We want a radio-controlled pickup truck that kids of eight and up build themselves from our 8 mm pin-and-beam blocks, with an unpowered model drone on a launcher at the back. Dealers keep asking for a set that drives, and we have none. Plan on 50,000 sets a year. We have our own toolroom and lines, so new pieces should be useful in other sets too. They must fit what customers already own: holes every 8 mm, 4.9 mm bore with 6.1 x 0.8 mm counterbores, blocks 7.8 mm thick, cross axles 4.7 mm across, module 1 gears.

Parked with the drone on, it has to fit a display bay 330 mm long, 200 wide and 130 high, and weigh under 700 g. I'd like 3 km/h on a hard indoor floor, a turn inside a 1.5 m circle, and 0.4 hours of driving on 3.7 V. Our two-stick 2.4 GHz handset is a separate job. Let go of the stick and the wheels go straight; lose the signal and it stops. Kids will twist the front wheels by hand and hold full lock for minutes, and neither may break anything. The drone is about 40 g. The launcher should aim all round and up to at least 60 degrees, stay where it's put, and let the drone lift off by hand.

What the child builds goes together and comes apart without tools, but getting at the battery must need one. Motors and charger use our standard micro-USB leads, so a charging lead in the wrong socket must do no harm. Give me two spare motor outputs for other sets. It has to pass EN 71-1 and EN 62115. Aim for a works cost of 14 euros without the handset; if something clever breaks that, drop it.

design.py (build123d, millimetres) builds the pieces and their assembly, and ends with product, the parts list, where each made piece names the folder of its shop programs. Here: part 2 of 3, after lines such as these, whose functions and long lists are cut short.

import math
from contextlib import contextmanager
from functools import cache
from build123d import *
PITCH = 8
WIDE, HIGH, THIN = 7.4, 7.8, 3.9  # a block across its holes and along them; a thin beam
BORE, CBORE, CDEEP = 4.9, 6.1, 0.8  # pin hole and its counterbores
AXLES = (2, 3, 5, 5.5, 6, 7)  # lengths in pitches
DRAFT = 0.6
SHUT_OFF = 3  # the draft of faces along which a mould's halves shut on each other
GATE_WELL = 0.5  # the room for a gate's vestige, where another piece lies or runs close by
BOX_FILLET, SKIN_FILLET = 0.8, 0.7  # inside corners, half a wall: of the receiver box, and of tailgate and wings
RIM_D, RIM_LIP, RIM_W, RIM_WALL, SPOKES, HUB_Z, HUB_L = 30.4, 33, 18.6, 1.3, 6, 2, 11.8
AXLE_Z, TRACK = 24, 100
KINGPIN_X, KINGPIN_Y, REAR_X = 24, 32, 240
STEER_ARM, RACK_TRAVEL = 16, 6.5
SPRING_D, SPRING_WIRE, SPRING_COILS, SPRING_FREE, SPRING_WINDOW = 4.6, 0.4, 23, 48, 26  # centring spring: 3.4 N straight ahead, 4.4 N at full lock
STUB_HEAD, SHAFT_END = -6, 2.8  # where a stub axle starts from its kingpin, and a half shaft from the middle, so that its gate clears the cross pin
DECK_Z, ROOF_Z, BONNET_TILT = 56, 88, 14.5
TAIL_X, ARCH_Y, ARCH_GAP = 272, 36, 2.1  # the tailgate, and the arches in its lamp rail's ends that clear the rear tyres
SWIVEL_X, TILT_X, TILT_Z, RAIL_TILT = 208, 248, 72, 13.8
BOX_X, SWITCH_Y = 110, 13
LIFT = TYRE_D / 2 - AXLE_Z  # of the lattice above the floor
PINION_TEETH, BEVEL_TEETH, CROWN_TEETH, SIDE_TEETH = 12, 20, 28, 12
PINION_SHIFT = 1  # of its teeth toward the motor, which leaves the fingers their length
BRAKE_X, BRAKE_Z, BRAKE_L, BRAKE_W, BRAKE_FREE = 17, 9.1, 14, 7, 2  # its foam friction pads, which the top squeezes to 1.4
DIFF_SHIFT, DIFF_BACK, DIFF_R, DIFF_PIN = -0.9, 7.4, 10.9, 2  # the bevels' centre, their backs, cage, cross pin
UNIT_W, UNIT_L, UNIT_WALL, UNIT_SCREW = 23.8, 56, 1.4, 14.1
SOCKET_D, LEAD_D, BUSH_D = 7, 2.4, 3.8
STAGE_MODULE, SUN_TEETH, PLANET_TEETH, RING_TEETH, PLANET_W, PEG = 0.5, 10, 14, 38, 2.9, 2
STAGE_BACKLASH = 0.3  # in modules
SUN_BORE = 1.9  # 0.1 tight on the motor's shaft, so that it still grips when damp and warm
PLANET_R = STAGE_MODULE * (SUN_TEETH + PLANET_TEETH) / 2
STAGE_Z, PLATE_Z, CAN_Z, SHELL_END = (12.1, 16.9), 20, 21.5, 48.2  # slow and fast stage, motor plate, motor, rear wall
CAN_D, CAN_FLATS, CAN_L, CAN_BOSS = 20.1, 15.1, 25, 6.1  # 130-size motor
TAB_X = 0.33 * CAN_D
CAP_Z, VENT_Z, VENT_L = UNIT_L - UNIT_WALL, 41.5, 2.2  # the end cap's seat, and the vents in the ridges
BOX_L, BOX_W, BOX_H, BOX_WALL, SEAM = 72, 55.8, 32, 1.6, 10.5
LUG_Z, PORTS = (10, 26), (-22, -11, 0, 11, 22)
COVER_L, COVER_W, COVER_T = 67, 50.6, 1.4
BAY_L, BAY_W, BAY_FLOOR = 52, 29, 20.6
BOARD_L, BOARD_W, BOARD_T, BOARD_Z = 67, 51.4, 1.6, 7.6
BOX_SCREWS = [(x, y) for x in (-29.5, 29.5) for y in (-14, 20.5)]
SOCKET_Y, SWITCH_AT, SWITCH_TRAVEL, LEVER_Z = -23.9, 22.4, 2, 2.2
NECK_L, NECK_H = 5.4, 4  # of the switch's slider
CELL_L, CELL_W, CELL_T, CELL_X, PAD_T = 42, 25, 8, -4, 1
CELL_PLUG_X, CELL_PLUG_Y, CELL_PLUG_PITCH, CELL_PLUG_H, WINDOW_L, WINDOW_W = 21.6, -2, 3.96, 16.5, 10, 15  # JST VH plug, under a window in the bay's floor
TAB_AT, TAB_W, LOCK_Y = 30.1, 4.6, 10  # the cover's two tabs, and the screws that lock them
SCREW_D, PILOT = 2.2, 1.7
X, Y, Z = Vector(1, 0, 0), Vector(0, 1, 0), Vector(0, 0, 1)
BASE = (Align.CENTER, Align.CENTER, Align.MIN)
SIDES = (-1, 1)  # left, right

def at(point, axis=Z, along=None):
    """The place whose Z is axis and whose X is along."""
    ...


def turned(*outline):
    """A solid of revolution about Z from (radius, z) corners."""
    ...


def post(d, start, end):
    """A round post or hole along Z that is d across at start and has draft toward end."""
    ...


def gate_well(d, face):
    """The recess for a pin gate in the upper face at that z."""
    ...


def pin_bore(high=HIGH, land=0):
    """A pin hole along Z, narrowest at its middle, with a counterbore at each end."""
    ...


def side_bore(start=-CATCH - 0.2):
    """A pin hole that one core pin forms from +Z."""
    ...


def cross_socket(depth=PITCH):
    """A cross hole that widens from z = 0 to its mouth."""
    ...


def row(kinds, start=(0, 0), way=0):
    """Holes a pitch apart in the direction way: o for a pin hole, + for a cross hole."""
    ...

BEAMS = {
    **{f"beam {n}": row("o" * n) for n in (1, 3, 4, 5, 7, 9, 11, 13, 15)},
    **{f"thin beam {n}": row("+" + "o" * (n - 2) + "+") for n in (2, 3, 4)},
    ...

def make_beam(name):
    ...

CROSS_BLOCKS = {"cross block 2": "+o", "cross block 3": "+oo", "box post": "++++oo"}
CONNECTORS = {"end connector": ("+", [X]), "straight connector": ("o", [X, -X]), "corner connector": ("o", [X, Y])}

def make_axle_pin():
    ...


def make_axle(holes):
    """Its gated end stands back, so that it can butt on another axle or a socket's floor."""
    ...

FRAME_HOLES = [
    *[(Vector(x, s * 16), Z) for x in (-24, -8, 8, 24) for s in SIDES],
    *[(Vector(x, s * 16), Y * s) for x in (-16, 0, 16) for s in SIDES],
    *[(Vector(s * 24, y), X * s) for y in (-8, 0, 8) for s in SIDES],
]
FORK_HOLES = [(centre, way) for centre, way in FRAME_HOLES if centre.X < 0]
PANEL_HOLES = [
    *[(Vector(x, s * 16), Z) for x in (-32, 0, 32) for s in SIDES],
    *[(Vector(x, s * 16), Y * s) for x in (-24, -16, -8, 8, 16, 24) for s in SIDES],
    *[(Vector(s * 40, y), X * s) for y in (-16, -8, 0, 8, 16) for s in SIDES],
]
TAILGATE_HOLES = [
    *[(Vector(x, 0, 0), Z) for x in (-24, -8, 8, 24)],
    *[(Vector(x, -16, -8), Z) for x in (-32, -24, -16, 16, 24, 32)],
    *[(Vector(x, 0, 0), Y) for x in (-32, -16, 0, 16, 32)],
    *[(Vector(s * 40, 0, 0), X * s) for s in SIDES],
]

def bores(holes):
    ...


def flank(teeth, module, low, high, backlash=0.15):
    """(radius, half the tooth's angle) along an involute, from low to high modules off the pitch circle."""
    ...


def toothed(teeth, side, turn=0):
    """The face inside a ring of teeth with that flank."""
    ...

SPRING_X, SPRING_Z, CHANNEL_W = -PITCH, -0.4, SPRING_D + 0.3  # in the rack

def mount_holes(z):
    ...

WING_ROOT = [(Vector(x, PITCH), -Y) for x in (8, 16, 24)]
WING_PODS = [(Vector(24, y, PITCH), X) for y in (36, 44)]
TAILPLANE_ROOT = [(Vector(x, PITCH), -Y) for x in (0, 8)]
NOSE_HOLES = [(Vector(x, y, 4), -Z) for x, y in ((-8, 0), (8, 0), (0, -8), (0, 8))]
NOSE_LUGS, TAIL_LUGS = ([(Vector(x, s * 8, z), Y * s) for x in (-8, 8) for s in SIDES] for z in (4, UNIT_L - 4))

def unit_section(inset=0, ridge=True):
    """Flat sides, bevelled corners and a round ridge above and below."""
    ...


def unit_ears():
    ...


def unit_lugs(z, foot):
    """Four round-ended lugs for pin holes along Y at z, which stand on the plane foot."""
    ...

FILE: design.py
def make_motor_plate():
    with BuildPart() as plate:
        extrude(Plane.XY.offset(PLATE_Z) * unit_ears(), CAN_Z - PLATE_Z)
        with Locations((0, 0, PLATE_Z)):
            Cylinder(CAN_BOSS / 2 + 0.05, 4, mode=Mode.SUBTRACT)
            with Locations((-UNIT_SCREW, 0), (UNIT_SCREW, 0)):
                Cylinder(SCREW_D / 2 + 0.1, 4, mode=Mode.SUBTRACT)
            with Locations((8.6, 7.6), (-8.6, -7.6)):
                Cylinder(0.6, 2.4)
    return plate.part


@cache
def unit_tail():
    """The outline over the brushes' terminals."""
    with BuildSketch() as tail:
        RectangleRounded(21, 7.6, 1)
        Circle(4.4)
    return tail.sketch


def unit_vent(s):
    """A slot in a ridge's shoulder, open toward Y."""
    with BuildPart() as vent:
        with BuildSketch(Plane((s * (UNIT_W / 2 + 1.2), s * 3, VENT_Z), x_dir=X, z_dir=Y * s)):
            Rectangle(4.8, VENT_L)
        extrude(amount=9, taper=-DRAFT)
    return vent.part


def make_motor_shell():
    back = CAN_Z + CAN_L + 0.1
    with BuildPart() as shell:
        extrude(Plane.XY.offset(CAN_Z) * unit_section(), SHELL_END - CAN_Z, taper=DRAFT)
        extrude(Plane.XY.offset(SHELL_END) * unit_tail(), CAP_Z - SHELL_END, taper=DRAFT)  # open at its end, where the lead is soldered on
        add(unit_lugs(UNIT_L - 4, back))
        with BuildSketch(Plane.XY.offset(CAN_Z)):
            add(unit_section(UNIT_WALL))
            with Locations(*[(x, s * (CAN_FLATS / 2 + 2.4)) for x in (-4, 4) for s in SIDES]):  # ribs on the can's flats
                Rectangle(1, 4.2, mode=Mode.SUBTRACT)
            with Locations((-UNIT_SCREW, 0), (UNIT_SCREW, 0)):
                Circle(2.45, mode=Mode.SUBTRACT)
        extrude(amount=back - CAN_Z, taper=DRAFT, mode=Mode.SUBTRACT)
        with BuildSketch(Plane.XY.offset(back)):
            Rectangle(18.4, 5.2)
            Circle(CAN_BOSS / 2 + 0.15)
        extrude(amount=CAP_Z - back, taper=DRAFT, mode=Mode.SUBTRACT)
        with Locations((-UNIT_SCREW, 0), (UNIT_SCREW, 0)):
            add(post(4.8, CAN_Z, CAN_Z + 9))
            add(post(PILOT, CAN_Z, CAN_Z + 7.5), mode=Mode.SUBTRACT)
        add([*bores(TAIL_LUGS), *[unit_vent(s) for s in SIDES]], mode=Mode.SUBTRACT)
    return shell.part


def make_motor_cap():
    """It holds the lead's bush, and is welded on once the cores are soldered."""
    with BuildPart() as cap:
        extrude(Plane.XY.offset(CAP_Z) * unit_tail(), UNIT_WALL)
        with Locations((0, 0, CAP_Z)):
            Cylinder(BUSH_D / 2, 4, mode=Mode.SUBTRACT)
            with GridLocations(10, 3.9, 2, 2):  # locate it in the tail
                Box(3, 1, 2)
            with Locations((-8.55, 0), (8.55, 0)):
                Box(1, 2.6, 2)
    return cap.part


@cache
def stage_teeth(teeth):
    return toothed(teeth, flank(teeth, STAGE_MODULE, -1.2, 0.95, STAGE_BACKLASH))


def make_sun():
    """Narrower than its planets, so that its gate clears the motor's boss."""
    with BuildPart() as sun:
        extrude(stage_teeth(SUN_TEETH), PLANET_W - GATE_WELL)
        Cylinder(SUN_BORE / 2, 10, mode=Mode.SUBTRACT)
    return sun.part


def make_planet():
    with BuildPart() as planet:
        extrude(stage_teeth(PLANET_TEETH), PLANET_W)
        Cylinder(PEG / 2 + 0.1, 10, mode=Mode.SUBTRACT)
        add(gate_well(4.8, PLANET_W), mode=Mode.SUBTRACT)
    return planet.part


def carrier(stage):
    """A disc with three pegs for the planets of a stage."""
    with BuildPart() as part:
        with Locations((0, 0, stage - 1.7)):
            Cylinder(8.4, 1.6, align=BASE)
            with PolarLocations(PLANET_R, 3):
                Cylinder(PEG / 2, PLANET_W + 1.6, align=BASE)
    return part.part


def make_sun_carrier():
    with BuildPart() as part:
        add(carrier(STAGE_Z[1]))
        extrude(Plane.XY.offset(STAGE_Z[0]) * stage_teeth(SUN_TEETH), STAGE_Z[1] - STAGE_Z[0] - 1)
        Cylinder(1.1, 60, mode=Mode.SUBTRACT)  # runs on the motor's shaft
    return part.part


def make_output_carrier():
    with BuildPart() as part:
        add(carrier(STAGE_Z[0]))
        add(post(SOCKET_D + 0.1, STAGE_Z[0] - 1, 0.1))
        with Locations(at((0, 0, PITCH), -Z)):
            add(cross_socket(), mode=Mode.SUBTRACT)
    return part.part


def make_motor_can():
    """The front lies on z = 0 and the can toward -Z."""
    top = Align.CENTER, Align.CENTER, Align.MAX
    with BuildPart() as can:
        for d, start, length in ((CAN_D, 0, CAN_L - 5), (CAN_D - 1, 5 - CAN_L, 5)):
            with BuildSketch(Plane.XY.offset(start)):
                Circle(d / 2)
                Rectangle(d + 1, CAN_FLATS + d - CAN_D, mode=Mode.INTERSECT)
            extrude(amount=-length)
        fillet(can.faces().sort_by(Axis.Z)[-1].edges(), 0.9)
        Cylinder(CAN_BOSS / 2, 1.6, align=BASE)
        Cylinder(1.02, 5.2, mode=Mode.SUBTRACT)
        with Locations((0, 0, -CAN_L)):
            Cylinder(CAN_BOSS / 2, 1.5, align=top)
            with Locations((-TAB_X, 0), (TAB_X, 0)):
                Box(0.4, CAN_D / 10, 3, align=top)
    return can.part


def make_motor_shaft():
    with BuildPart() as shaft:
        with Locations((0, 0, -2.5)):
            Cylinder(1, 11.5, align=BASE)
        chamfer(shaft.edges().group_by(Axis.Z)[-1], 0.2)
    return shaft.part


def make_capacitor():
    """Across the motor's terminals; the origin lies between their tips."""
    with BuildPart() as capacitor:
        Box(2 * TAB_X + 0.4, 0.5, 0.5, align=BASE)
        with Locations((0, 0, -0.9)):
            Box(3.6, 2.2, 2, align=BASE)
    return capacitor.part


def make_protector():
    """In one core of the lead; its leg stands on a terminal's side at the origin."""
    with BuildPart() as protector:
        Box(0.5, 0.5, 3.4, align=(Align.MIN, Align.CENTER, Align.MIN))
        with Locations((0.9, 0, 2.6)):
            Box(1.4, 4, 3, align=BASE)
    return protector.part


def make_lead_bush():
    """Moulded on the lead; it snaps into the end cap, whose outside is z = 0."""
    bore, neck = LEAD_D / 2, BUSH_D / 2
    with BuildPart() as bush:
        add(turned((bore, 0.8), (neck + 0.8, 0.8), (neck + 0.8, 0), (neck, 0), (neck, -UNIT_WALL), (neck + 0.5, -UNIT_WALL), (neck - 0.2, -UNIT_WALL - 1.2), (bore, -UNIT_WALL - 1.2)))
    return bush.part


def make_screw(length):
    with BuildPart() as screw:
        add(turned((0, -length), (0.2, -length), (SCREW_D / 2, 1.76 - length), (SCREW_D / 2, 0), (2.1, 0), (2.1, 1.05), (1.4, 1.8), (0, 1.8)))
        with Locations((0, 0, 1.8)):
            Box(2.2, 0.5, 2, mode=Mode.SUBTRACT)
            Box(0.5, 2.2, 2, mode=Mode.SUBTRACT)
    return screw.part


# ---------------------------------------------------------------- receiver box
BOX_HOLES = [(Vector(s * 40, y, z), Z if z > SEAM else -Z) for s in SIDES for y in (-8, 0, 8) for z in LUG_Z]
BOX_END_HOLES = [(Vector(s * 40, y, z), X * s) for s in SIDES for y in (-16, 16) for z in LUG_Z]
LEDGE, BOARD_TOP, LOCK_Z, LOCK_SEAT = BOX_H - COVER_T, BOARD_Z + BOARD_T, sum(LUG_Z) / 2, BOX_L / 2 - 2
CELL_PINS = [(CELL_PLUG_X + s * CELL_PLUG_PITCH / 2, CELL_PLUG_Y) for s in SIDES]  # minus, plus


def port_slots():
    """The mouths have the plug's two cut corners; behind them the sockets have room."""
    with BuildPart() as slots:
        with BuildSketch(Plane.XZ.offset(BOX_W / 2 + 0.5)):
            with Locations(*[(x, SEAM) for x in PORTS]):
                Polygon((-4, 1.5), (-4, -0.5), (-3, -1.5), (3, -1.5), (4, -0.5), (4, 1.5), align=None)
        extrude(amount=-2, dir=-Y)
        with Locations(*[(x, BOX_WALL - BOX_W / 2, SEAM) for x in PORTS]):
            Box(8, 1, 3)
    return slots.part


def lock_well(s):
    """The well and the hole for a cover screw, between the rails of an end wall."""
    inner, head, hole = TAB_AT + TAB_W / 2, 2.3, SCREW_D / 2 + 0.1
    return at((0, LOCK_Y, LOCK_Z), X * s) * turned((0, inner), (hole, inner), (hole, LOCK_SEAT), (head, LOCK_SEAT), (head + 0.05, BOX_L / 2 + 1), (0, BOX_L / 2 + 1))


def switch_slot():
    """Widest at the seam; the knob hides it."""
    with BuildPart() as slot:
        for s in SIDES:
            with BuildSketch(Plane.XY.offset(SEAM)):
                with Locations((SWITCH_Y, BOX_W / 2)):
                    Rectangle(NECK_L + SWITCH_TRAVEL + 0.9, 2 * BOX_WALL + 1)
            extrude(amount=BOARD_TOP + LEVER_Z + s * (NECK_H / 2 + 0.2) - SEAM, taper=SHUT_OFF)
    return slot.part


def box_lugs(s):
    """Two five-hole rails on an end wall."""
    with BuildPart() as lugs:
        with BuildSketch(Plane.YZ.offset(s * (BOX_L / 2 - 0.5))):
            with Locations(*[(0, z) for z in LUG_Z]):
                SlotCenterToCenter(4 * PITCH, WIDE + 0.2)
        extrude(amount=s * 8.3, taper=DRAFT)
    return lugs.part


def cell_bay(wall=0):
    """The cell's bay with its rounded floor, or all that lies within that much of it."""
    with BuildPart() as bay:
        with BuildSketch(Plane.XY.offset(BOX_H)):
            RectangleRounded(BAY_L + 2 * wall, BAY_W + 2 * wall, 1.6 + wall)
        extrude(amount=BAY_FLOOR - wall - BOX_H, taper=DRAFT)
        fillet(bay.edges().group_by(Axis.Z)[0], BOX_FILLET + wall)
    return bay.part


def box_room():
    """The body's inside, round the cell's bay."""
    with BuildPart() as room:
        with BuildSketch():
            Rectangle(BOX_L - 2 * BOX_WALL, BOX_W - 2 * BOX_WALL + 0.2)
        extrude(amount=LEDGE - COVER_T, taper=DRAFT)
        add(cell_bay(COVER_T), mode=Mode.SUBTRACT)
        fillet(room.edges().filter_by(lambda e: e.bounding_box().size.Z > SEAM) + room.faces().sort_by(Axis.Z)[-1].edges(), BOX_FILLET)
    return room.part


def make_box_body():
    with BuildPart() as body:
        for end in (0, BOX_H):
            with BuildSketch(Plane.XY.offset(SEAM)):
                Rectangle(BOX_L, BOX_W)
            extrude(amount=end - SEAM, taper=DRAFT)
        fillet(body.edges().group_by(Axis.Z)[-1].filter_by(Axis.X), 1.5)
        add([box_room(), cell_bay()], mode=Mode.SUBTRACT)
        with BuildSketch():
            Rectangle(BOX_L - 2 * BOX_WALL, 2 * BOX_W)
        extrude(amount=SEAM, taper=DRAFT, mode=Mode.SUBTRACT)
        with Locations(*BOX_SCREWS):
            add(post(5.2, LEDGE - 1, BOARD_TOP))
            add(post(PILOT, BOARD_TOP, BOARD_TOP + 8), mode=Mode.SUBTRACT)
            add(post(2.6, BOX_H, BOARD_TOP + 9.5), mode=Mode.SUBTRACT)
        with BuildSketch(Plane.XY.offset(LEDGE - 1)):  # pads behind the cover's screws
            with Locations(*[(s * (TAB_AT + TAB_W / 2 + 1.25), LOCK_Y) for s in SIDES]):
                Rectangle(2.4, 7.4)
        extrude(amount=LOCK_Z - LEDGE - 2.6, taper=DRAFT)
        with Locations((0, 0, LEDGE)):
            Box(COVER_L + 0.3, COVER_W + 0.3, 2, align=BASE, mode=Mode.SUBTRACT)
            with Locations((0, -COVER_W / 2 - 0.15)):  # room for the vestige of the cover's gate
                Box(4, 2 * GATE_WELL, 2, align=BASE, mode=Mode.SUBTRACT)
            with Locations((-TAB_AT, LOCK_Y), (TAB_AT, LOCK_Y)):
                Box(TAB_W + 0.1, TAB_W + 0.4, 2 * (COVER_T + BOX_FILLET), mode=Mode.SUBTRACT)
        with Locations((BAY_L / 2 - 0.3 - WINDOW_L / 2, 0, BAY_FLOOR)):
            Box(WINDOW_L, WINDOW_W, 4, mode=Mode.SUBTRACT)
        add([port_slots(), switch_slot(), *[lock_well(s) for s in SIDES]], mode=Mode.SUBTRACT)
        add([box_lugs(s) for s in SIDES])
        add([at(centre, way) * side_bore(-3.9) for centre, way in BOX_HOLES], mode=Mode.SUBTRACT)
        add(bores(BOX_END_HOLES), mode=Mode.SUBTRACT)
    return body.part


def base_channel():
    """The base's inside, which is open at both ends."""
    with BuildPart() as channel:
        with BuildSketch(Plane.XY.offset(SEAM)):
            Rectangle(2 * BOX_L, BOX_W - 2 * BOX_WALL)
        extrude(amount=BOX_WALL - SEAM, taper=SHUT_OFF)
        fillet(channel.edges().group_by(Axis.Z)[0].filter_by(Axis.X), BOX_FILLET)
    return channel.part


def make_box_base():
    length = BOX_L - 2 * BOX_WALL - 0.4
    with BuildPart() as base:
        with BuildSketch(Plane.XY.offset(SEAM)):
            Rectangle(length, BOX_W)
        extrude(amount=-SEAM, taper=DRAFT)
        add(base_channel(), mode=Mode.SUBTRACT)
        with Locations(*BOX_SCREWS):
            add(post(7.2, 1, BOARD_Z))
            add(post(4.8, 0, BOARD_Z - BOX_WALL), mode=Mode.SUBTRACT)
            Cylinder(SCREW_D / 2 + 0.1, 2 * SEAM, mode=Mode.SUBTRACT)
        with BuildSketch(Plane.XY.offset(1)):  # ribs under the board, between the sockets
            with Locations(*[((a + b) / 2, 3 - BOX_W / 2) for a, b in zip(PORTS, PORTS[1:])]):
                Rectangle(1.2, 4.4)
        extrude(amount=BOARD_Z - 1, taper=DRAFT)
        add([port_slots(), switch_slot()], mode=Mode.SUBTRACT)
    return base.part


def tab_cores(s):
    """The pilot hole of a cover's tab, and the pocket that keeps its walls thin; both open toward the box's end."""
    face = TAB_AT + TAB_W / 2
    with BuildPart() as cores:
        with BuildSketch(Plane((s * face, LOCK_Y, (LOCK_Z + 2 + LEDGE) / 2), x_dir=Y, z_dir=X * s)):
            Rectangle(TAB_W - 2.4, LEDGE - LOCK_Z - 2)
        extrude(amount=1.2 - TAB_W, taper=DRAFT)
        add(at((0, LOCK_Y, LOCK_Z), X * s) * post(PILOT, face, face - TAB_W))
    return cores.part


def make_box_cover():
    """A screw through each end wall goes into one of its tabs, so that only a tool opens the cell's bay."""
    with BuildPart() as cover:
        with Locations((0, 0, LEDGE)):
            Box(COVER_L, COVER_W, COVER_T, align=BASE)
        with BuildSketch(Plane.XY.offset(BOX_H)):  # two grip patches
            for s in SIDES:
                for k, length in enumerate((15, 15, 15, 15, 15, 12, 8, 5)):
                    with Locations((s * 17, -19 + 4 * k)):
                        SlotOverall(length, 1.4)
        extrude(amount=-0.35, mode=Mode.SUBTRACT)
        with BuildSketch(Plane.XY.offset(LEDGE)):
            with Locations((-TAB_AT, LOCK_Y), (TAB_AT, LOCK_Y)):
                Rectangle(TAB_W, TAB_W)
        extrude(amount=LOCK_Z - 2.3 - LEDGE, taper=DRAFT)
        add([tab_cores(s) for s in SIDES], mode=Mode.SUBTRACT)
    return cover.part


def make_slider():
    """The switch's knob stands on y = 0; its neck and flange ride in the box's wall, which takes a knock off the lever."""
    wall = BOX_WALL + 0.5
    with BuildPart() as knob:
        with BuildSketch():
            with Locations((-2.5, WIDE / 2)):
                RectangleRounded(13, WIDE, 2)
        extrude(amount=HIGH / 2, both=True, taper=DRAFT)
        with Locations((-5.3, WIDE / 2 + 0.01, 0)):
            add(pin_bore(), mode=Mode.SUBTRACT)
        with BuildSketch():
            with Locations((0.7, 4)):
                RectangleRounded(3.6, 4, 0.8)
        extrude(amount=HIGH / 2 + 0.1, both=True, taper=-DRAFT, mode=Mode.SUBTRACT)
        with BuildSketch():
            with Locations((0, -wall / 2)):
                Rectangle(NECK_L, wall + 1)
            with Locations((0, -wall - 0.55)):
                Rectangle(11, 1.1)
        extrude(amount=NECK_H / 2, both=True, taper=DRAFT)
        add(lever_socket(), mode=Mode.SUBTRACT)
    return knob.part


def lever_socket():
    return Solid.make_box(2.2, 4.1, 1.8, Plane((-1.1, -3.3, -0.9)))


def make_board():
    with BuildPart() as board:
        with BuildSketch():
            Rectangle(BOARD_L, BOARD_W)
            with Locations(*BOX_SCREWS):
                Circle(1.2, mode=Mode.SUBTRACT)
            with Locations((SWITCH_Y, SWITCH_AT)):
                with Locations((-2, 0), (0, 0), (2, 0)):
                    Circle(0.45, mode=Mode.SUBTRACT)
                with Locations((-4.1, 0), (4.1, 0)):
                    Circle(0.75, mode=Mode.SUBTRACT)
            with Locations(*CELL_PINS):
                Circle(0.85, mode=Mode.SUBTRACT)
        extrude(amount=BOARD_T)
    return board.part


def make_switch_body():
    """Right-angle slide switch on a board at z = 0, its lever toward +Y."""
    with BuildPart() as body:
        Box(8.6, 4.5, 4.4, align=BASE)
        with Locations((0, 2.25, LEVER_Z)):
            Box(2.2 + SWITCH_TRAVEL, 2, 1.7, mode=Mode.SUBTRACT)
        with Locations((-2, 0, -1.2), (0, 0, -1.2), (2, 0, -1.2)):
            Box(0.6, 0.4, 4)
        with Locations((-4.1, 0, -1), (4.1, 0, -1)):
            Box(0.3, 1.1, 4)
    return body.part


def make_switch_lever():
    with BuildPart() as lever:
        with Locations((SWITCH_TRAVEL / 2, 1.3, LEVER_Z)):
            Box(2, 4.95, 1.5, align=(Align.CENTER, Align.MIN, Align.CENTER))
    return lever.part


def micro_b(grow):
    """USB micro-B section, keyed by its two cut corners."""
    w, h = 6.85 / 2 + grow, 0.9 + grow
    return Face(Wire.make_polygon([(-w, h), (-w, 0.7 - h), (0.7 - w, -h), (w - 0.7, -h), (w, 0.7 - h), (w, h)]))


def make_socket():
    """USB micro-B receptacle on a board at z = 0, its mouth toward -Y."""
    with BuildPart() as socket:
        Box(7.5, 5, 2.6, align=BASE)
        extrude(Plane.XZ.offset(-1.2) * Pos(0, 1.3) * micro_b(-0.01), 4, dir=-Y, mode=Mode.SUBTRACT)
    return socket.part


def make_plug():
    """Angled USB micro-B plug: the grip's front lies on y = 0, the lead leaves toward +Z."""
    with BuildPart() as plug:
        with Locations((0, -5.5, 0.5)):
            Box(10.4, 11, 8)
        fillet(plug.edges(), 0.8)
        extrude(Plane.XZ * micro_b(0), 5, dir=Y)
        with Locations((0, -7, 0)):
            add(turned((0, 4), (3, 4), (2, 11), (0, 11)))
    return plug.part


def make_cell():
    with BuildPart() as cell:
        Box(CELL_L, CELL_W, CELL_T, align=BASE)
        fillet(cell.edges().filter_by(Axis.X), 2)
    return cell.part


def make_cell_socket():
    """JST B2P-VH on a board at z = 0: its posts stand along X, and the wall toward +Y keys the plug and takes its latch."""
    with BuildPart() as socket:
        with Locations((0, -1.4)):
            Box(7.86, 6.8, 3.2, align=BASE)
        with Locations((0, 2.85)):
            Box(5.46, 1.7, 9.4, align=BASE)
        with Locations((0, 0, -3.7)), GridLocations(CELL_PLUG_PITCH, 0, 2, 1):
            Box(1.14, 1.14, 14.6, align=BASE)
    return socket.part


def make_cell_plug():
    with BuildPart() as plug:
        with Locations((0, -1.45, 3.2)):
            Box(7.86, 6.7, CELL_PLUG_H - 3.2, align=BASE)
        with Locations((0, 3, 11)):
            Box(4, 2.4, 1.5, align=BASE)
        with Locations((0, 4.4, 6)):
            Box(4, 1.2, CELL_PLUG_H - 6, align=BASE)
        with GridLocations(CELL_PLUG_PITCH, 0, 2, 1):
            Box(1.12, 1.12, 11.5, align=BASE, mode=Mode.SUBTRACT)
    return plug.part


def make_pad():
    with BuildPart() as pad:
        Box(CELL_L - 6, CELL_W - 5, PAD_T, align=BASE)
    return pad.part


# ---------------------------------------------------------------- the parts list
POM = "acetal (POM)"
COLOURS = {"Green": "#1f9a3c plastic", "Black": "#1c1d1f plastic", "Grey": "#5c6064 plastic", "Light": "#c4c7ca plastic", "White": "#f2f2f0 plastic",
           "Blue": "#1f5fc4 plastic", "Red": "#d0202a plastic", "Orange": "#f08a14 plastic", "Tan": "#d8c08a plastic", "Clear": "clear"}
MOULDED = {  # shape: material, and its colour unless the piece's name begins with another
    **{shape: ("ABS", "Black") for shape in (*BEAMS, *CROSS_BLOCKS, *CONNECTORS, "joiner", "bush", "frame", "steering wheel", "rack", "rack lid")},
    **{shape: ("ABS", "Green") for shape in ("mudguard", "panel", "tailgate", "rim")},
    **{shape: ("ABS", "White") for shape in ("fin", "left wing", "right wing", "left tailplane", "right tailplane")},
    **{shape: ("ABS", "Light") for shape in ("motor plate", "motor shell", "motor cap", "box body", "box base", "box cover", "slider")},
    **{shape: (POM, "Light") for shape in (*[f"axle {n}" for n in AXLES], "stub axle", "half shaft")},
    **{shape: (POM, "Blue") for shape in ("long pin", "axle pin", "half pin")},
    **{shape: (POM, "Tan") for shape in ("pinion", "bevel pinion", "side gear")},
    "pin": (POM, "Black"), "pivot pin": (POM, "Black"), "eye pin": (POM, "Green"), "lamp": ("PC", "Clear"), "tyre": ("TPE", "Black"),
    **{shape: ("PA6", "Black") for shape in ("left knuckle", "right knuckle", "fork", "hub bearing")},
    "diff cage": ("PA6", "Grey"), "spider gear": ("PA6", "Tan"), "turntable base": ("ABS", "Grey"), "turntable top": (POM, "Black"),
    "gear case": ("PA6", "Light"), "planet": (POM, "White"), "sun": ("PA6", "White"), "sun carrier": ("PA6", "White"), "output carrier": ("PA6", "Orange"),
}
MOTOR, SWITCH = "small brushed DC motor 130, 3.7 V, 13000 rpm", "right-angle slide switch SK12D07, 1P2T, 0.3 A"
OTHER_PIECES = {
    "Board": {"folder": "board", "material": "FR4", "finish": "green plastic"},
    "Centring spring": {"folder": "centring_spring", "material": "spring steel", "finish": "steel"},
    "Motor can": {"bought": MOTOR, "material": "steel", "finish": "zinc steel", "grams": 16.6},
    "Motor shaft": {"bought": MOTOR, "material": "steel", "finish": "steel", "grams": 0.27},
    "Capacitor": {"bought": "ceramic capacitor 100 nF 50 V, axial leads", "material": "ceramic", "finish": "yellow plastic", "grams": 0.1},
    "Protector": {"bought": "resettable PTC fuse 0.9 A 6 V, leaded", "material": "polymer", "finish": "yellow plastic", "grams": 0.1},
    "Switch body": {"bought": SWITCH, "material": "zinc steel", "finish": "zinc steel", "grams": 0.37},
    "Switch lever": {"bought": SWITCH, "material": "pom", "finish": "black plastic", "grams": 0.04},
    "Socket": {"bought": "USB micro-B receptacle, surface mount, 2 A", "material": "stainless steel 304", "finish": "nickel", "grams": 0.25},
    "Plug": {"bought": "USB plug, micro-B, angled, moulded on a 2.4 mm two-core lead, 2 A", "material": "pvc", "finish": "black plastic", "grams": 1.8},
    "Cell": {"bought": "lithium polymer pouch cell 802540, 3.7 V, 500 mAh, 20 C, with protection board and its own thermistor, two leads", "material": "foil pouch, lithium polymer", "finish": "silver foil", "grams": 16},
    "Cell socket": {"bought": "JST VH header B2P-VH, two poles, keyed, 10 A", "material": "PA6", "finish": "white plastic", "grams": 0.6},
    "Cell plug": {"bought": "JST VH plug VHR-2N, crimped on the cell's leads, 10 A", "material": "PA6", "finish": "white plastic", "grams": 0.8},
    "Pad": {"bought": "double-sided foam tape 36 x 20 x 1", "material": "foam", "finish": "black foam", "grams": 0.1},
    "Friction pad": {"bought": "self-adhesive EVA foam pad 14 x 7 x 2", "material": "foam", "finish": "black foam", "grams": 0.02},
    "Lead bush": {"bought": "strain relief, barbed, moulded on the 2.4 mm lead", "material": "rubber", "finish": "black rubber", "grams": 0.05},
    "Screw": {"bought": "TAPPING 2.2x9.5"},
    "Cross pin": {"bought": "half-length taper-grooved pin 2 x 20, ISO 8745", "material": "steel", "finish": "steel", "grams": 0.49},
}
HOLES = {  # where a shape takes a pin (o) or grips an axle or stud (+)
    **BEAMS,
    **{shape: row(kinds) for shape, kinds in CROSS_BLOCKS.items()},
    **{shape: row(kind) + [(way * PITCH, "+") for way in ways] for shape, (kind, ways) in CONNECTORS.items()},
    **{shape: [(centre, "o") for centre, _ in holes] for shape, holes in {
        "frame": FRAME_HOLES, "fork": FORK_HOLES, "panel": PANEL_HOLES, "tailgate": TAILGATE_HOLES, "turntable base": mount_holes(0), "turntable top": mount_holes(16),
        "gear case": NOSE_HOLES + NOSE_LUGS, "motor shell": TAIL_LUGS, "right wing": WING_ROOT + WING_PODS, "right tailplane": TAILPLANE_ROOT}.items()},
    "left wing": [(Vector(c.X, -c.Y, c.Z), "o") for c, _ in WING_ROOT + WING_PODS],
    "left tailplane": [(Vector(c.X, -c.Y, c.Z), "o") for c, _ in TAILPLANE_ROOT],
    **{shape: [(Z * z, "+")] for shape, z in {"bush": 0, "steering wheel": 0, "lamp": 1, "rim": HUB_Z, "bevel pinion": -16, "side gear": -6, "output carrier": 4}.items()},
    "joiner": [(X * -6, "+"), (X * 6, "+")],
    "eye pin": row("o"),
    "hub bearing": [(X * s * PITCH, "o") for s in SIDES],
}
SHANKS = {  # from, to along X, the holes that it holds in, and how
    "pin": [(-8, 8, "o", "snap")],
    "pivot pin": [(-8, 8, "o", "snap")],
    "long pin": [(-8, 0, "o", "snap"), (0, 8, "o", "press"), (8, 16, "o", "snap")],
    "axle pin": [(-8, 0, "o", "snap"), (0, 8, "+", "press")],
    "half pin": [(-8, 0, "o", "snap"), (0, 3, "+", "press")],
    "eye pin": [(4, 12, "o", "snap")],
    "stub axle": [(0, 32, "+", "snap")],
    "half shaft": [(0, 8, "+", "press"), (40, 56, "+", "snap")],
    **{f"axle {n}": [(0, n * PITCH, "+", "press")] for n in AXLES},
}


def shape_of(piece):
    colour, _, rest = piece.partition(" ")
    return rest.removeprefix("grey ") if colour in COLOURS else piece[0].lower() + piece[1:]


def listed(piece):
    if piece in OTHER_PIECES:
        return OTHER_PIECES[piece]
    (material, colour), first = MOULDED[shape_of(piece)], piece.split()[0]
    return {"folder": shape_of(piece).lower().replace(" ", "_").replace(".", "_"), "material": material, "finish": COLOURS.get(first, COLOURS[colour])}


# ---------------------------------------------------------------- the building booklet: each step places copies and notes the way they come
places, copies, joins, joints, couples, springs, cables = {}, [], [], [], [], [], []
steps, frames, bodies = [[]], [Pos(0, 0, LIFT)], ["chassis"]


def spot(point):
    return tuple(round(v, 3) for v in (frames[-1] * Pos(Vector(point))).position)


def heading(way):
    return tuple(round(v, 5) for v in (frames[-1] * Pos(way)).position - frames[-1].position)


def bent(point, along, across):
    """The place whose X is along and whose Y is across."""
    return at(point, along.cross(across), along)


def note(names, come, travel):
    steps[-1].append({"put": names, **({"from": heading(come), "travel": travel} if come else {})})


def put(piece, where, come=None, travel=20, body=None):
    """One step: a copy at the place, or at each of the places."""
    names = []
    for place in where if isinstance(where, list) else [where]:
        places.setdefault(piece, []).append(frames[-1] * place)
        names.append(f"{piece}-{len(places[piece])}")
        copies.append((names[-1], shape_of(piece), body or bodies[-1], places[piece][-1]))
    note(names, come, travel)
    return names if isinstance(where, list) else names[0]


def plug(piece, come, *points, reverse=False, travel=10):
    """Pins, axles and bushes, whose X looks the way they come from, or away from it."""
    return put(piece, [at(p, Z if abs(come.Z) < 0.9 else X, -come if reverse else come) for p in points], come, travel)


@contextmanager
def within(stack, top):
    stack.append(top)
    yield
    stack.pop()


def placed(place):
    return within(frames, frames[-1] * place)


@contextmanager
def aside(name, come=None, travel=30):
    """Steps that are built apart, and then go in as one."""
    with within(steps, inner := []):
        yield
    steps[-1].append({"group": name, "steps": inner})
    note(["@" + name], come, travel)


def joint(name, on, point, axis, kind="hinge", **more):
    joints.append({"name": name, "type": kind, "on": on, "moves": name, "at": spot(point), "axis": heading(axis), **more})
    return name


def mesh(follows, drive, ratio, *between):
    couples.append({"follows": follows, "drive": drive, "ratio": ratio, "between": between})


def cable(d, finish, *through):
    cables.append({"d": d, "finish": finish, "through": [["chassis", spot(point), heading(way.normalized())] for point, way in through]})


def hand(s):
    return "left" if s < 0 else "right"


def motor_unit(name, output, turn=0, **travel):
    """Gear case, two planetary stages, motor and shell."""
    case = put("Gear case", Location())
    shaft = joint(output, "chassis", (0, 0, 0), Z, **travel)
    pose = Rot(0, 0, turn)
    put("Output carrier", pose, Z, body=shaft)
    spin, ratio = -RING_TEETH / PLANET_TEETH, 1 + RING_TEETH / SUN_TEETH
    for stage, z in zip(("slow", "fast"), STAGE_Z):
        wheels = []
        for k in range(3):
            place = Rot(0, 0, turn + 120 * k) * Location((PLANET_R, 0, z), (0, 0, (120 * k * SUN_TEETH + 180) / PLANET_TEETH))
            planet = joint(f"{name} {stage} planet {k + 1}", shaft, place.position, Z)
            wheels.append(put("Planet", place, Z, body=planet))
            mesh(planet, shaft, spin, wheels[-1], case)
        shaft = joint(f"{name} {'carrier' if stage == 'slow' else 'rotor'}", "chassis", (0, 0, 0), Z)
        if stage == "slow":
            sun = put("Sun carrier", pose, Z, body=shaft)
        else:
            put("Motor plate", Location(), Z)
            with aside(f"{name} armature", Z):
                can = put("Motor can", at((0, 0, CAN_Z), -Z))
                rotor = put("Motor shaft", at((0, 0, CAN_Z), -Z), body=shaft)
                steps[-1][-2:] = [{"put": [can, rotor]}]
                sun = put("Sun", Pos(0, 0, z) * pose, -Z, body=shaft)
                capacitor = put("Capacitor", Pos(0, 0, CAN_Z + CAN_L + 3), Z)
                protector = put("Protector", Pos(TAB_X + 0.2, 0, CAN_Z + CAN_L + 1), X)
        mesh(shaft, planet, ratio / spin, sun, wheels[-1])
    shell = put("Motor shell", Location(), Z, 40)
    put("Screw", [at((s * UNIT_SCREW, 0, PLATE_Z - 2), -Z) for s in SIDES], -Z)
    with aside(f"{name} lead", Z):  # its cores are soldered through the open tail, with the cap held 6 mm off and to one side
        cap = put("Motor cap", Location())
        joins.append([put("Lead bush", Pos(0, 0, UNIT_L), Z, 6), cap, "snap"])
    joins.extend([[sun, rotor, "press"], [capacitor, can, "solder"], [protector, can, "solder"], [cap, shell, "weld"]])
    for s, finish, end in ((1, "red pvc", (TAB_X + 0.4, 0, UNIT_L - 4.2)), (-1, "black pvc", (-TAB_X, 0.8, CAN_Z + CAN_L + 3))):  # each has a loop of slack
        cable(0.8, finish, ((s * 0.5, 0, UNIT_L - 2.6), X * s - Y * s - Z * 2), ((s * 2.4, -s * 1.9, UNIT_L - 6.2), X * s * 0.3 - Z), ((s * 4.6, -s * 1.9, UNIT_L - 7.6), X * s), (end, X * s * 0.2 + Y * s * 0.4 + Z))
    return [can, rotor]


def receiver_box():
    """Base, board, body, cell and cover. The cell is charged in place; it plugs in through the bay's floor, and can be changed."""
    put("Box base", Location())
    with aside("receiver board", Z):
        board = put("Board", Pos(0, 0, BOARD_Z))
        sockets = put("Socket", [Pos(x, SOCKET_Y, BOARD_TOP) for x in PORTS], Z)
        header = put("Cell socket", Pos(CELL_PLUG_X, CELL_PLUG_Y, BOARD_TOP), Z)
        switch = put("Switch body", Pos(SWITCH_Y, SWITCH_AT, BOARD_TOP))
        joint("switch", "chassis", (SWITCH_Y, SWITCH_AT, BOARD_TOP + LEVER_Z), X, "slide", range=[-SWITCH_TRAVEL, 0])
        lever = put("Switch lever", Pos(SWITCH_Y, SWITCH_AT, BOARD_TOP), body="switch")
        steps[-1][-2:] = [{"put": [switch, lever], "from": heading(Z), "travel": 10}]
        put("Slider", Pos(SWITCH_Y + SWITCH_TRAVEL / 2, BOX_W / 2 + 0.2, BOARD_TOP + LEVER_Z), Y, body="switch")
    body = put("Box body", Location(), Z, 40)
    put("Screw", [at((x, y, BOARD_Z - BOX_WALL), -Z) for x, y in BOX_SCREWS], -Z)
    pad = put("Pad", Pos(CELL_X, 0, BAY_FLOOR), Z)
    lead = put("Cell plug", Pos(CELL_PLUG_X, CELL_PLUG_Y, BOARD_TOP), Z)
    cell = put("Cell", Pos(CELL_X, 0, BAY_FLOOR + PAD_T), Z)
    put("Box cover", Location(), Z)
    for s in SIDES:
        put("Screw", at((s * LOCK_SEAT, LOCK_Y, LOCK_Z), X * s), X * s)
    joins.extend([*[[part, board, "solder"] for part in (*sockets, header, switch)], [pad, body, "glue"], [cell, pad, "glue"]])
    joins.append([lead, header, "press"])  # held by its contacts and its latch
    for s, (x, y), finish in zip(SIDES, CELL_PINS, ("black pvc", "red pvc")):  # the slack lies in the bay's free end
        cable(1.4, finish, ((CELL_X + CELL_L / 2, -s * 10, BAY_FLOOR + 5), X), ((CELL_PLUG_X + s * 1.5, y - s * 4, LEDGE - 1.2), Y * s), ((x, y, BOARD_TOP + CELL_PLUG_H), -Z))
    return sockets


def kingpin(s):
    return Location((KINGPIN_X, s * KINGPIN_Y, AXLE_Z), (0, 0, WHEEL_POSE))

def front_axle():
    """Two cross beams on a frame, with the knuckles between them and the self-centring rack on top."""
    put("Beam 9", at((KINGPIN_X, -KINGPIN_Y, 16), Z, Y))
    plug("Long pin", Z, (KINGPIN_X, -8, 20), (KINGPIN_X, 8, 20))
    put("Beam 3", at((KINGPIN_X, -8, AXLE_Z), Z, Y), Z)
    put("Frame", at((32, 0, AXLE_Z)), Z)
    plug("Pin", Z, (KINGPIN_X, -16, 28), (KINGPIN_X, 16, 28))
    put("Black eye pin", [at((8, s * 16, 32), Y, -Z) for s in SIDES], Z)
    for s in SIDES:
        with aside(f"{hand(s)} hub", Z), placed(kingpin(s)):
            knuckle = joint(f"{hand(s)} knuckle", "chassis", (0, 0, 0), Z)
            wheel = joint(f"{hand(s)} front wheel", knuckle, (0, s * (TRACK / 2 - KINGPIN_Y), 0), Y)
            upright = put(f"{hand(s).title()} knuckle", Location(), body=knuckle)
            stub = put("Stub axle", at((0, s * STUB_HEAD, 0), Z, Y * s), -Y * s, 40, wheel)
            joins.append([stub, upright, "snap"])  # its barbs only click through the bore: its head and the wheel hold it
    put("Beam 9", at((KINGPIN_X, -KINGPIN_Y, 32), Z, Y), Z)
    joint("rack", "chassis", (KINGPIN_X + STEER_ARM, 0, 32), Y, "slide", range=RACK_RANGE)
    with within(bodies, "rack"), aside("sprung rack", Z), placed(Pos(KINGPIN_X + STEER_ARM, RACK_POSE, 32)):
        rack = put("Rack", Location())
        start = Vector(SPRING_X, -SPRING_WINDOW / 2, SPRING_Z)
        spring = put("Centring spring", at(start, Y), Z)
        springs.append({"copy": spring, "from": ["rack", spot(start)], "to": ["chassis", spot(start + Y * SPRING_FITTED)], "window": True})
        joins.append([put("Rack lid", Location(), Z), rack, "weld"])


def steering_head():
    """The steering motor between its rails, with the slipping pinion and its outer bearing."""
    with aside("steering head", Z):
        with aside("steering motor"), placed(at((44, 0, 40), X, Z)):
            motor = motor_unit("steering", "steering", PINION_POSE, range=[round(end / RACK_RATIO, 2) for end in RACK_RANGE])
        with within(bodies, "steering"), placed(Location((40, 0, 40), (PINION_POSE, 0, 0))):
            axle = plug("Axle 5", -X, (12, 0, 0))[0]
            pinion = put("Pinion", at((PINION_SHIFT, 0, 0), X), -X, 35)
            joins.append([pinion, axle, "press"])  # the sprung grip of its fingers
        put("Cross block 2", at((24, 0, 48), Y, -Z), -X)
        plug("Axle 5", Y, (24, -20, 48), travel=30)
        for s in SIDES:
            out = Y * s
            put("Axle beam", at((24, s * 8, 48), Y, -X), out)
            plug("Pin", out, (16, s * 12, 48))
            plug("Long pin", out, *[(x, s * 12, z) for x in (48, 96) for z in (32, 48)])
            put("Beam 13", at((0, s * 16, 48), Y), out)
            put("Beam 7", at((48, s * 16, 32), Y), out)
    mesh("rack", "steering", RACK_RATIO, "Rack-1", pinion)
    return motor


def front_side(s):
    """Uprights that tie the front axle to the motor's rails."""
    out = Y * s
    plug("Pin", out, (8, s * 20, 32), (48, s * 20, 24), (0, s * 20, 48), (8, s * 20, 48))
    plug("Long pin", out, (64, s * 20, 32), (64, s * 20, 48))
    with aside(f"{hand(s)} uprights", out, 24):
        put("Beam 7", at((0, s * 16, 40), Y))
        plug("Pin", out, *[(x, s * 20, 40) for x in (0, 8, 48)])
        put("Axle beam", at((0, s * 24, 32), Y, Z), out)
        put("Beam 3", at((8, s * 24, 32), Y, Z), out)
        put("Beam 5", at((48, s * 24, 24), Y, Z), out)
    put("Beam 4", [at((x, s * 24, 24), Y, Z) for x in (64, 96)], out)
    put("Beam 5", at((64, s * 32, 24), Y, Z), out)
    plug("Long pin", out, (48, s * 28, DECK_Z))
    put("Beam 4", at((32, s * 32, DECK_Z), Y), out)
    plug("Long pin", out, (32, s * 36, DECK_Z), (64, s * 36, 40))
    plug("Pin", out, (64, s * 36, DECK_Z))
    put("Green beam 4", at((32, s * 40, DECK_Z), Y), out)
    put("Grey beam 5", at((64, s * 40, 24), Y, Z), out)
    plug("Pin", out, (72, s * 20, 32))
    put("Beam 3", at((72, s * 24, 24), Y, Z), out)
    plug("Long pin", out, (72, s * 28, 24), (72, s * 28, 40))
    plug("Pin", out, (96, s * 28, 24))  # it and the lower long pin, three pitches apart, carry the front on the main rail
    put("Beam 1", at((72, s * 32, 40), Y), out)


def dashboard():
    plug("Pin", -Y, (88, -20, 32), (88, -20, 48))
    with aside("dashboard", -Y):
        put("Beam 4", at((88, -24, 32), Y, Z))
        plug("Axle pin", Y, (88, -20, 56))
        put("Cross block 3", at((88, -16, 56), Y, Z), Y)
        plug("Red axle 2", -X, (92, -16, 72))
        put("Thin beam 3", at((82, -16, 72), X), -X)
        put("Thin beam 3", at((78, -16, 72), X), -X)
        plug("Red axle 2", X, (76, 0, 72))
        plug("Bush", X, (88, 0, 72))


def rear_axle():
    """Drive motor, bevel pinion and differential in a fork."""
    centre, bevels = Vector(REAR_X, 0, AXLE_Z), Vector(REAR_X, DIFF_SHIFT, AXLE_Z)
    put("Fork", at(centre))
    plug("Pin", -X, (212, -8, AXLE_Z), (212, 8, AXLE_Z))
    with aside("drive motor", -X), placed(at((212, 0, AXLE_Z), -X, Z)):
        motor = motor_unit("drive", "drive shaft")
    with within(bodies, "drive shaft"):
        plug("Axle 3", X, (REAR_X - 36, 0, AXLE_Z), travel=26)
        pinion = put("Bevel pinion", at(centre, X, Y), X)
    for s in SIDES:
        plug("Pin", Y * s, *[(x, s * 12, z) for x in (160, 208) for z in (16, 32)])
        put("Beam 3", [at((x, s * 16, 16), Y, Z) for x in (160, 208)], Y * s)
    deck()
    for s in SIDES:
        plug("Pin", Y * s, *[(x, s * 20, 24) for x in (160, 192, 208, 224)])
        put("Beam 15", at((136, s * 24, 24), Y), Y * s)
    joint("rear axle", "chassis", centre, Y)
    joint("spider", "rear axle", bevels, Z)
    left, right = (joint(f"{hand(s)} rear wheel", "rear axle", centre + Y * s * TRACK / 2, Y) for s in SIDES)
    with aside("differential", X):
        cage = put("Diff cage", at(centre, -Y, Z), body="rear axle")
        with aside("bevel set", X):
            first = put("Side gear", at(bevels, Y, Z), body=left)
            spider = put("Spider gear", at(bevels, -Z) * Rot(0, 0, 180 / SIDE_TEETH), Z, body="spider")
            second = put("Side gear", at(bevels, -Y, Z), Y, body=right)
        pin = put("Cross pin", at(bevels + Z * 10, -Z), -Z, 25, "rear axle")  # plain end first: the spider runs on that half, and the grooves bite in the far wall
        joins.append([pin, cage, "press"])
    mesh("drive shaft", "rear axle", -CROWN_TEETH / BEVEL_TEETH, pinion, cage)
    mesh("spider", left, 1, spider, first)
    mesh(right, "spider", -1, second, spider)
    return motor


def half_shaft(s):
    """A half shaft, and the hub bearing that traps its collars and carries it inside the wheel."""
    out, pins = Y * s, (REAR_X - PITCH, REAR_X + PITCH)
    with within(bodies, f"{hand(s)} rear wheel"):
        plug("Half shaft", out, (REAR_X, s * SHAFT_END, AXLE_Z), travel=30)
    plug("Long pin", out, *[(x, s * 28, AXLE_Z) for x in pins])
    put("Beam 1", [at((x, s * 32, AXLE_Z), Y) for x in pins], out)
    put("Hub bearing", at((REAR_X, s * 40, AXLE_Z), Y), out, 25)


def deck():
    """The turntable between the deck beams, on two posts."""
    with aside("deck", Z, 50):
        base = put("Turntable base", Pos(SWIVEL_X, 0, DECK_Z))
        pads = put("Friction pad", [Pos(SWIVEL_X + s * BRAKE_X, 0, DECK_Z + BRAKE_Z) for s in SIDES], Z)
        top = put("Turntable top", Pos(SWIVEL_X, 0, DECK_Z), Z, body="swivel")
        joint("swivel", "chassis", (SWIVEL_X, 0, DECK_Z + PITCH), Z, holds_by=[pads[0], top])  # both pads press
        joins.extend([[top, base, "snap"], *[[pad, base, "glue"] for pad in pads]])
        for s in SIDES:
            out = Y * s
            plug("Long pin", out, (200, s * 20, DECK_Z), (208, s * 20, DECK_Z))
            with aside(f"{hand(s)} deck post", out):
                put("Beam 5", at((192, s * 16, 24), Y, Z))
                plug("Long pin", out, (192, s * 20, DECK_Z))
                put("Green beam 5", at((192, s * 24, DECK_Z), Y), out)
            put("Green beam 5", at((192, s * 32, DECK_Z), Y), out)
            plug("Long pin", out, (216, s * 36, DECK_Z), (224, s * 36, DECK_Z))
            put("Green beam 5", at((192, s * 40, DECK_Z), Y), out)


def rear_module():
    with aside("rear module", X, 40):
        motor = rear_axle()
        for s in SIDES:
            half_shaft(s)
            plug("Pin", Y * s, *[(x, s * 28, 24) for x in (144, 168, 176)])
    return motor


def main_rail(s):
    """The rail from the front module to the rear one, with the cab's post and the tie that keeps it upright."""
    out = Y * s
    with aside(f"{hand(s)} main rail", out):
        put("Beam 3", at((104, s * 24, 24), Y, Z))
        plug("Pin", out, *[(104, s * 28, z) for z in (24, 32)])
        plug("Long pin", out, (104, s * 28, 40))
        put("Beam 15", at((72, s * 32, 24), Y), out)
        put("Beam 7", at((104, s * 32, 32), Y, Z), out)
    put("Beam 5", at((72, s * 40, 40), Y), out)


def sills(s):
    out = Y * s
    plug("Pin", out, *[(x, s * 36, 24) for x in (88, 112, 128, 136)])
    plug("Long pin", out, (152, s * 36, 24), (184, s * 36, 24))
    put("Beam 7", at((72, s * 40, 24), Y), out)
    put("Box post", at((128, s * 40, 64), X, -Z), out)
    put("Beam 9", at((136, s * 40, 24), Y), out)
    plug("Pin", out, *[(x, s * 44, 24) for x in (80, 96, 104, 120)])
    put("Green beam 5", at((72, s * 48, 24), Y), out)


def power():
    """The box stands on the main rails, ports down, held by two axles that pull out over the bed; a lead runs to each motor.

    Both leads are equally long; the slack of the drive's stands in a loop behind the box.
    """
    box = at((BOX_X, 0, DECK_Z), X, Y)
    with aside("receiver box", Z, 70), placed(box):
        sockets = receiver_box()
    plug("Axle 3", X, *[(120, s * 40, 64) for s in SIDES], travel=26)
    with placed(box):
        for port in (1, 3):
            joins.append([put("Plug", Pos(PORTS[port], -BOX_W / 2 - 0.05, SEAM), -Y), sockets[port], "press"])  # held by its latch springs
    tail, z = BOX_X + SEAM + 11, DECK_Z - BOX_W / 2 - 7.05
    loop = ((149, 13.5, 28.5), Y + Z * 3), ((149, 15, 37), Z), ((147.3, 7.5, 44.7), -X - Y * 4), ((145.5, 0, 37), -Z), ((145.5, 0, 31.5), -Z)
    cable(LEAD_D, "black rubber", ((tail, PORTS[3], z), X), ((141.5, PORTS[3], z), X), *loop, ((153, 0, AXLE_Z), X), ((158.6, 0, AXLE_Z), X))
    cable(LEAD_D, "black rubber", ((tail, PORTS[1], z), X), ((tail + 8, -5, 16.5), Y * 4 - Z * 3), ((tail, 1, 12), -X), ((120, 0, 12), -X), ((108.3, 0, 24), Z), ((108.3, 0, 32.5), Z), ((100.8, 0, 40), -X), ((97.4, 0, 40), -X))


def cowl():
    """Four rows of beams behind the bonnet, and the cross shaft that carries the middle pillar."""
    with aside("cowl", Z, 40):
        put("Green beam 11", at((40, -40, 64), X))
        plug("Long pin", X, (44, -32, 64), (44, 32, 64))
        put("Green beam 11", at((48, -40, 64), X), X)
        put("Green beam 11", at((56, -40, 64), X), X)
        plug("Pin", X, *[(60, y, 64) for y in (-40, -16, 16, 40)])
        put("Green beam 4", [at((64, y, 64), X) for y in (-40, 16)], X)
        plug("Axle pin", X, (60, 0, 64))
        put("Green corner connector", bent((72, 0, 64), -X, Z), X)
        plug("Axle 3", Y, (72, -12, 64), travel=20)
        for s in SIDES:
            out = Y * s
            plug("Green joiner", out, (72, s * 12, 64), travel=40)
            plug("Axle 5.5", out, (72, s * 12, 64), travel=30)
            put("Green axle beam", at((72, s * 24, 64), Y, -Z), out, 40)
        plug("Green bush", Y, (72, 32, 64), travel=30)
        with aside("steering column", -Y):
            put("Green cross block 2", at((72, -32, 64), Y, -Z))
            plug("Axle pin", X, (76, -32, 56))
            put("Grey steering wheel", at((80, -32, 56), X, Y), X)
        plug("Green bush", Z, (72, 0, 80))
    for s in SIDES:  # these pin the shaft's two legs, and with it the cab's front, to the motor's rails
        plug("Long pin", Y * s, (72, s * 28, 48), reverse=True, travel=20)


def door(s):
    out, y = Y * s, s * 48
    plug("Long pin", out, (104, s * 36, 80))
    put("Large L beam", bent((72, s * 40, 80), X, -Z), out)
    plug("Pin", out, (72, s * 44, 72), (72, s * 44, 80), (80, s * 44, 80))
    with aside(f"{hand(s)} door", out):
        put("Green beam 5", at((72, y, 32)))
        plug("Long pin", Z, (72, y, 36), (96, y, 36))
        put("Green beam 1", at((72, y, 40)), Z)
        put("Green beam 4", at((80, y, 40)), Z)
        put("Green beam 5", at((72, y, 48)), Z)
        plug("Pin", Z, (88, y, 52))
        put("Green beam 5", at((72, y, 56)), Z)
        with aside(f"{hand(s)} window", Z, 40):
            put("Green corner connector", bent((80, y, 80), X, -Z))
            plug("Red axle 2", X, (84, y, 80))
            put("Green corner connector", bent((104, y, 80), -X, -Z), X)
            plug("Axle 6", -Z, (80, y, 76), (104, y, 76))
            plug("Green bush", -Z, (80, y, 64), (104, y, 64), travel=45)


def cab():
    for s in SIDES:
        door(s)
    with aside("roof", -Y, 110):
        put("Panel", at((88, 0, ROOF_Z), Z, Y))
        plug("Pin", -Y, (72, -44, ROOF_Z), (104, -44, ROOF_Z))
        put("Green large L beam", bent((72, -48, ROOF_Z), X, -Z), -Y)
    plug("Pin", Y, (72, 44, ROOF_Z), (104, 44, ROOF_Z))
    put("Green large L beam", bent((72, 48, ROOF_Z), X, -Z), Y)
    plug("Axle 3", Z, (72, 0, 68), travel=26)
    lamps("Lamp", -X, *[(68, s * y, ROOF_Z) for s in SIDES for y in (8, 16, 24)])
    for s in SIDES:  # the mirrors
        out = Y * s
        for y in (46, 50, 54):
            put("Green thin beam 2", at((64, s * y, 64), Y), out)
        plug("Axle 3", out, (64, s * 44, 64), travel=16)
        for y in (58, 62, 66):
            put("Grey thin beam 2", at((64, s * y, 64), Y, Z), out)


def lamps(piece, way, *points):
    plug("Half pin", way, *points)
    for point in points:
        put(piece, at(Vector(point) + way * CDEEP, way), way, 6)


def side_panel(s):
    """A side panel with the cab's rear window on it."""
    y = s * 48
    with aside(f"{hand(s)} flank", Y * s):
        put("Panel", at((152, y, 40), Y * s))
        plug("Pin", Z, (128, y, 60))
        put("Green beam 4", at((112, y, 64)), Z)
        plug("Long pin", Z, (120, y, 68), (136, y, 68))
        put("Green beam 1", [at((x, y, 72)) for x in (120, 136)], Z)
        put("Green small L beam", bent((136, y, 80), -X, -Y * s), Z)
        plug("Red axle 2", Z, (112, y, 76))


def bed():
    side_panel(-1)
    with aside("front of the bed", Y, 110):
        put("Panel", at((168, 0, DECK_Z), Z, Y))
        for s in SIDES:
            plug("Pin", Y * s, (152, s * 44, DECK_Z), (184, s * 44, DECK_Z))
    side_panel(1)
    for s in SIDES:
        plug("Axle pin", Y * s, (200, s * 44, 24))
    put("Mudguard", bent((264, -48, DECK_Z), -X, -Z), -Y)
    with aside("tail", Y, 110):
        put("Panel", at((248, 0, DECK_Z), Z, Y))
        plug("Pin", X, *[(268, y, DECK_Z) for y in (-24, -8, 8, 24)])
        put("Tailgate", at((TAIL_X, 0, DECK_Z), X, Y), X)
        for piece, y in (("Lamp", 16), ("Red lamp", 24), ("Orange lamp", 32)):
            lamps(piece, X, (268, -y, 40), (268, y, 40))
        for s in SIDES:
            plug("Pin", Y * s, (240, s * 44, DECK_Z))
            plug("Axle pin", Y * s, (264, s * 44, DECK_Z))
    put("Mudguard", bent((264, 48, DECK_Z), -X, -Z), Y)
    with aside("roof bar", Z):
        put("Grey straight connector", at((112, 0, ROOF_Z), Z, Y))
        for s in SIDES:
            plug("Red axle 2", Y * s, (112, s * 4, ROOF_Z))
            put("Grey straight connector", at((112, s * 24, ROOF_Z), Z, Y), Y * s)
            plug("Red axle 2", Y * s, (112, s * 28, ROOF_Z))
            put("Grey end connector", at((112, s * 48, ROOF_Z), Z, -Y * s), Y * s)


def nose():
    for s in SIDES:
        plug("Axle pin", Y * s, (64, s * 44, 24))
    put("Mudguard", bent((0, -48, DECK_Z), X, -Z), -Y)
    with aside("bonnet", Y, 110):
        put("Panel", Location((0, 0, DECK_Z), (0, -BONNET_TILT, 0)) * at((16, 0, 0), Z, Y))
        for s in SIDES:
            plug("Axle pin", Y * s, (0, s * 44, DECK_Z))
    put("Mudguard", bent((0, 48, DECK_Z), X, -Z), Y)
    with aside("grille", -X):
        put("Grey thin beam 4", at((-8, -2, 32), Y, Z))
        plug("Axle 7", Y, (-8, -28, DECK_Z), travel=40)
        plug("Axle 5", Y, (-8, -20, 32), travel=30)
        put("Grey thin beam 4", at((-8, 2, 32), Y, Z), Y, 35)
        for s in SIDES:
            out = Y * s
            for y in (6, 14):
                put("Grey half bush", at((-8, s * y, DECK_Z), Y), out, 30)
                put("Thin beam 2", at((-8, s * y, 32), Y), out, 30)
                put("Grey thin beam 4", at((-8, s * (y + 4), 32), Y, Z), out, 30)
            put("Cross block 3", at((-8, s * 24, DECK_Z), Y, -Z), out)
            lamps("Lamp", -X, (-12, s * 24, 48), (-12, s * 24, 40))
    plug("Black axle 7", Y, (0, -28, 32), travel=60)


def launcher():
    """Two beams on the turntable, and between them the rail; the friction of both pivot pins holds its tilt."""
    def cheek(s):
        with within(bodies, "swivel"):
            plug("Pin", Y * s, (200, s * 20, TILT_Z), (216, s * 20, TILT_Z))
            with aside(f"{hand(s)} cheek", Y * s):
                put("Green beam 7", at((200, s * 24, TILT_Z), Y))
                return plug("Pivot pin", -Y * s, (TILT_X, s * 20, TILT_Z))[0]

    pivot = cheek(-1)
    with within(bodies, "tilt"), aside("rail", Y, 70), placed(RAIL):
        put("Panel", at((-48, 0, 0)))
        left_eye, right_eye = put("Eye pin", [at((0, s * 16, 0), Y, -X) for s in SIDES], X)
        put("Eye pin", at((0, 0, 0), Z, -X), X)
        plug("Pin", Z, (0, 0, 4))
        put("Green beam 1", at((0, 0, 8)), Z)
        put("Eye pin", [at((-96, s * 16, 0)) for s in SIDES], -X)
        pegs = plug("Axle pin", Z, (-96, -16, 4), (-96, 16, 4))
    joins.append([cheek(1), right_eye, "snap"])
    joint("tilt", "swivel", (TILT_X, 0, TILT_Z), Y, range=TILT_RANGE, holds_by=[pivot, left_eye])  # the right pivot holds as much
    return pegs


def drone(pegs):
    """An unpowered model, built on the rail's lattice, one pitch above it."""
    with within(bodies, "drone"), placed(RAIL), aside("drone", Z):
        joint("drone", "tilt", (-96, 0, 8), Z, "slide", range=[0, 40], comes_out=True, holds_by=[pegs[0], "Left wing-1"])  # the peg grips for the first millimetres only
        put("White beam 11", at((-136, 0, 8), Y))
        plug("Red axle 2", Y, *[(x, -8, 8) for x in (-136, -120, -64, -56)], travel=16)  # the last two carry the tail
        for s in SIDES:
            put("White thin beam 3", at((-136, s * 6, 8), Y), Y * s)
        put("White thin beam 5", at((-64, -6, 8), Y), -Y)
        with aside("drone's tail", Y):
            put("Fin", bent((-40, 0, 8), X, Z))
            plug("Red axle 2", Y, (-40, -8, 8), travel=16)
            plug("Red axle 3", Y, (-32, -12, 8), travel=20)
        put("White thin beam 5", at((-64, 6, 8), Y), Y)
        with aside("drone's back", Z):
            put("White beam 4", at((-56, 0, 16), Y))
            plug("Red axle 2", Y, (-56, -8, 16), travel=16)
            plug("Red axle 3", Y, (-32, -12, 16), travel=20)
            for s in SIDES:
                put("White thin beam 4", at((-56, s * 6, 16), Y), Y * s)
        for s in SIDES:
            out = Y * s
            put("White thin beam 2", at((-32, s * 10, 8), Y, Z), out)
        plug("Long pin", -Y, (-24, -4, 8), (-16, -4, 8), (-88, -4, 8), (-72, -4, 8), reverse=True, travel=20)
        for s in SIDES:
            out, name = Y * s, hand(s).title()
            put(f"{name} tailplane", Pos(-24, 0, 8), out)
            with aside(f"{hand(s)} wing", out):
                put(f"{name} wing", Pos(-96, 0, 8))
                plug("Pin", X, (-68, s * 36, 16), (-68, s * 44, 16))
                with aside(f"{hand(s)} gun pod", X, 40):
                    put("White cross block 3", at((-64, s * 28, 8), Z, out))
                    plug("Red axle 2", Z, (-64, s * 28, 4))
                    put("White cross block 3", at((-64, s * 28, 16), Z, out), Z)
                    guns = [s * 36, s * 44]
                    plug("Axle pin", -X, *[(-68, y, 8) for y in guns])
                    plug("Light grey joiner", -X, *[(-76, y, 8) for y in guns])
                    plug("Black axle 2", -X, *[(-76, y, 8) for y in guns])
                    plug("Bush", -X, *[(-88, y, 8) for y in guns])


def wheels():
    tyres = []
    for end in ("front", "rear"):
        for s in SIDES:
            axle, name = kingpin(s) * Pos(0, -s * KINGPIN_Y) if end == "front" else Pos(REAR_X, 0, AXLE_Z), f"{hand(s)} {end} wheel"
            with within(bodies, name), placed(axle), aside(name, Y * s):
                rim = put("Rim", at((0, s * TRACK / 2, 0), Y * s))
                tyres.append(put("Tyre", at((0, s * TRACK / 2, 0), Y * s), Y * s, 25))
            joins.append([tyres[-1], rim, "snap"])  # its beads are stretched over the flanges
    # Each rear tyre turns with its half shaft, and with the cage only when running straight
    return [["left front wheel", tyres[0]], ["right front wheel", tyres[1]], ["rear axle", tyres[2]], ["rear axle", tyres[3]]]


def pinned():
    """A join wherever a pin or axle passes through a hole of its own body that holds it."""
    # A cross axle's "press" is a push fit that is made and undone by hand
    holes = [(name, body, tuple((place * Pos(centre)).position), kind) for name, shape, body, place in copies for centre, kind in HOLES.get(shape, [])]
    found = {}
    for name, shape, body, place in copies:
        for start, end, grips, how in SHANKS.get(shape, []):
            a, b = (tuple((place * Pos(x, 0, 0)).position) for x in (start, end))
            for host, its_body, centre, kind in holes:
                if kind == grips and its_body == body and host != name and math.dist(a, centre) + math.dist(centre, b) < end - start + 0.01:
                    found[name, host] = how
    return [[*pair, how] for pair, how in found.items()]


RACK_RATIO = math.radians(PINION_TEETH / 2)  # mm a degree
PINION_POSE = 3 * 360 / RING_TEETH
RACK_POSE = PINION_POSE * RACK_RATIO
WHEEL_POSE = math.degrees(math.asin(RACK_POSE / STEER_ARM))
SPRING_FITTED = round(SPRING_WINDOW - RACK_POSE, 2)
RACK_RANGE = [round(s * RACK_TRAVEL - RACK_POSE, 3) for s in SIDES]
RAIL = Location((TILT_X, 0, TILT_Z), (0, RAIL_TILT, 0))
TILT_RANGE = [0, 97.3]  # from the turntable's mounts until the fin meets the tailgate

if __name__ == "__main__":
    front_axle()
    steering_motor = steering_head()
    for side in SIDES:
        front_side(side)
    dashboard()
    drive_motor = rear_module()
    for side in SIDES:
        main_rail(side)
        sills(side)
    power()
    cowl()
    cab()
    bed()
    nose()
    pegs = launcher()
    tyres = wheels()
    drone(pegs)

    def each(piece, shape):
        return [place * shape for place in places[piece]]

    assembly = Compound(children=[
        *each("Black axle 2", make_axle(2)),  # Black axle 2
        *each("Red axle 2", make_axle(2)),  # Red axle 2
        *each("Axle 3", make_axle(3)),  # Axle 3
        *each("Red axle 3", make_axle(3)),  # Red axle 3
        *each("Axle 5", make_axle(5)),  # Axle 5
        *each("Axle 5.5", make_axle(5.5)),  # Axle 5.5
        *each("Axle 6", make_axle(6)),  # Axle 6
        *each("Axle 7", make_axle(7)),  # Axle 7
        *each("Black axle 7", make_axle(7)),  # Black axle 7
        *each("Axle beam", make_beam("axle beam")),  # Axle beam
        *each("Green axle beam", make_beam("axle beam")),  # Green axle beam
        *each("Axle pin", make_axle_pin()),  # Axle pin
        *each("Beam 1", make_beam("beam 1")),  # Beam 1
        *each("Green beam 1", make_beam("beam 1")),  # Green beam 1
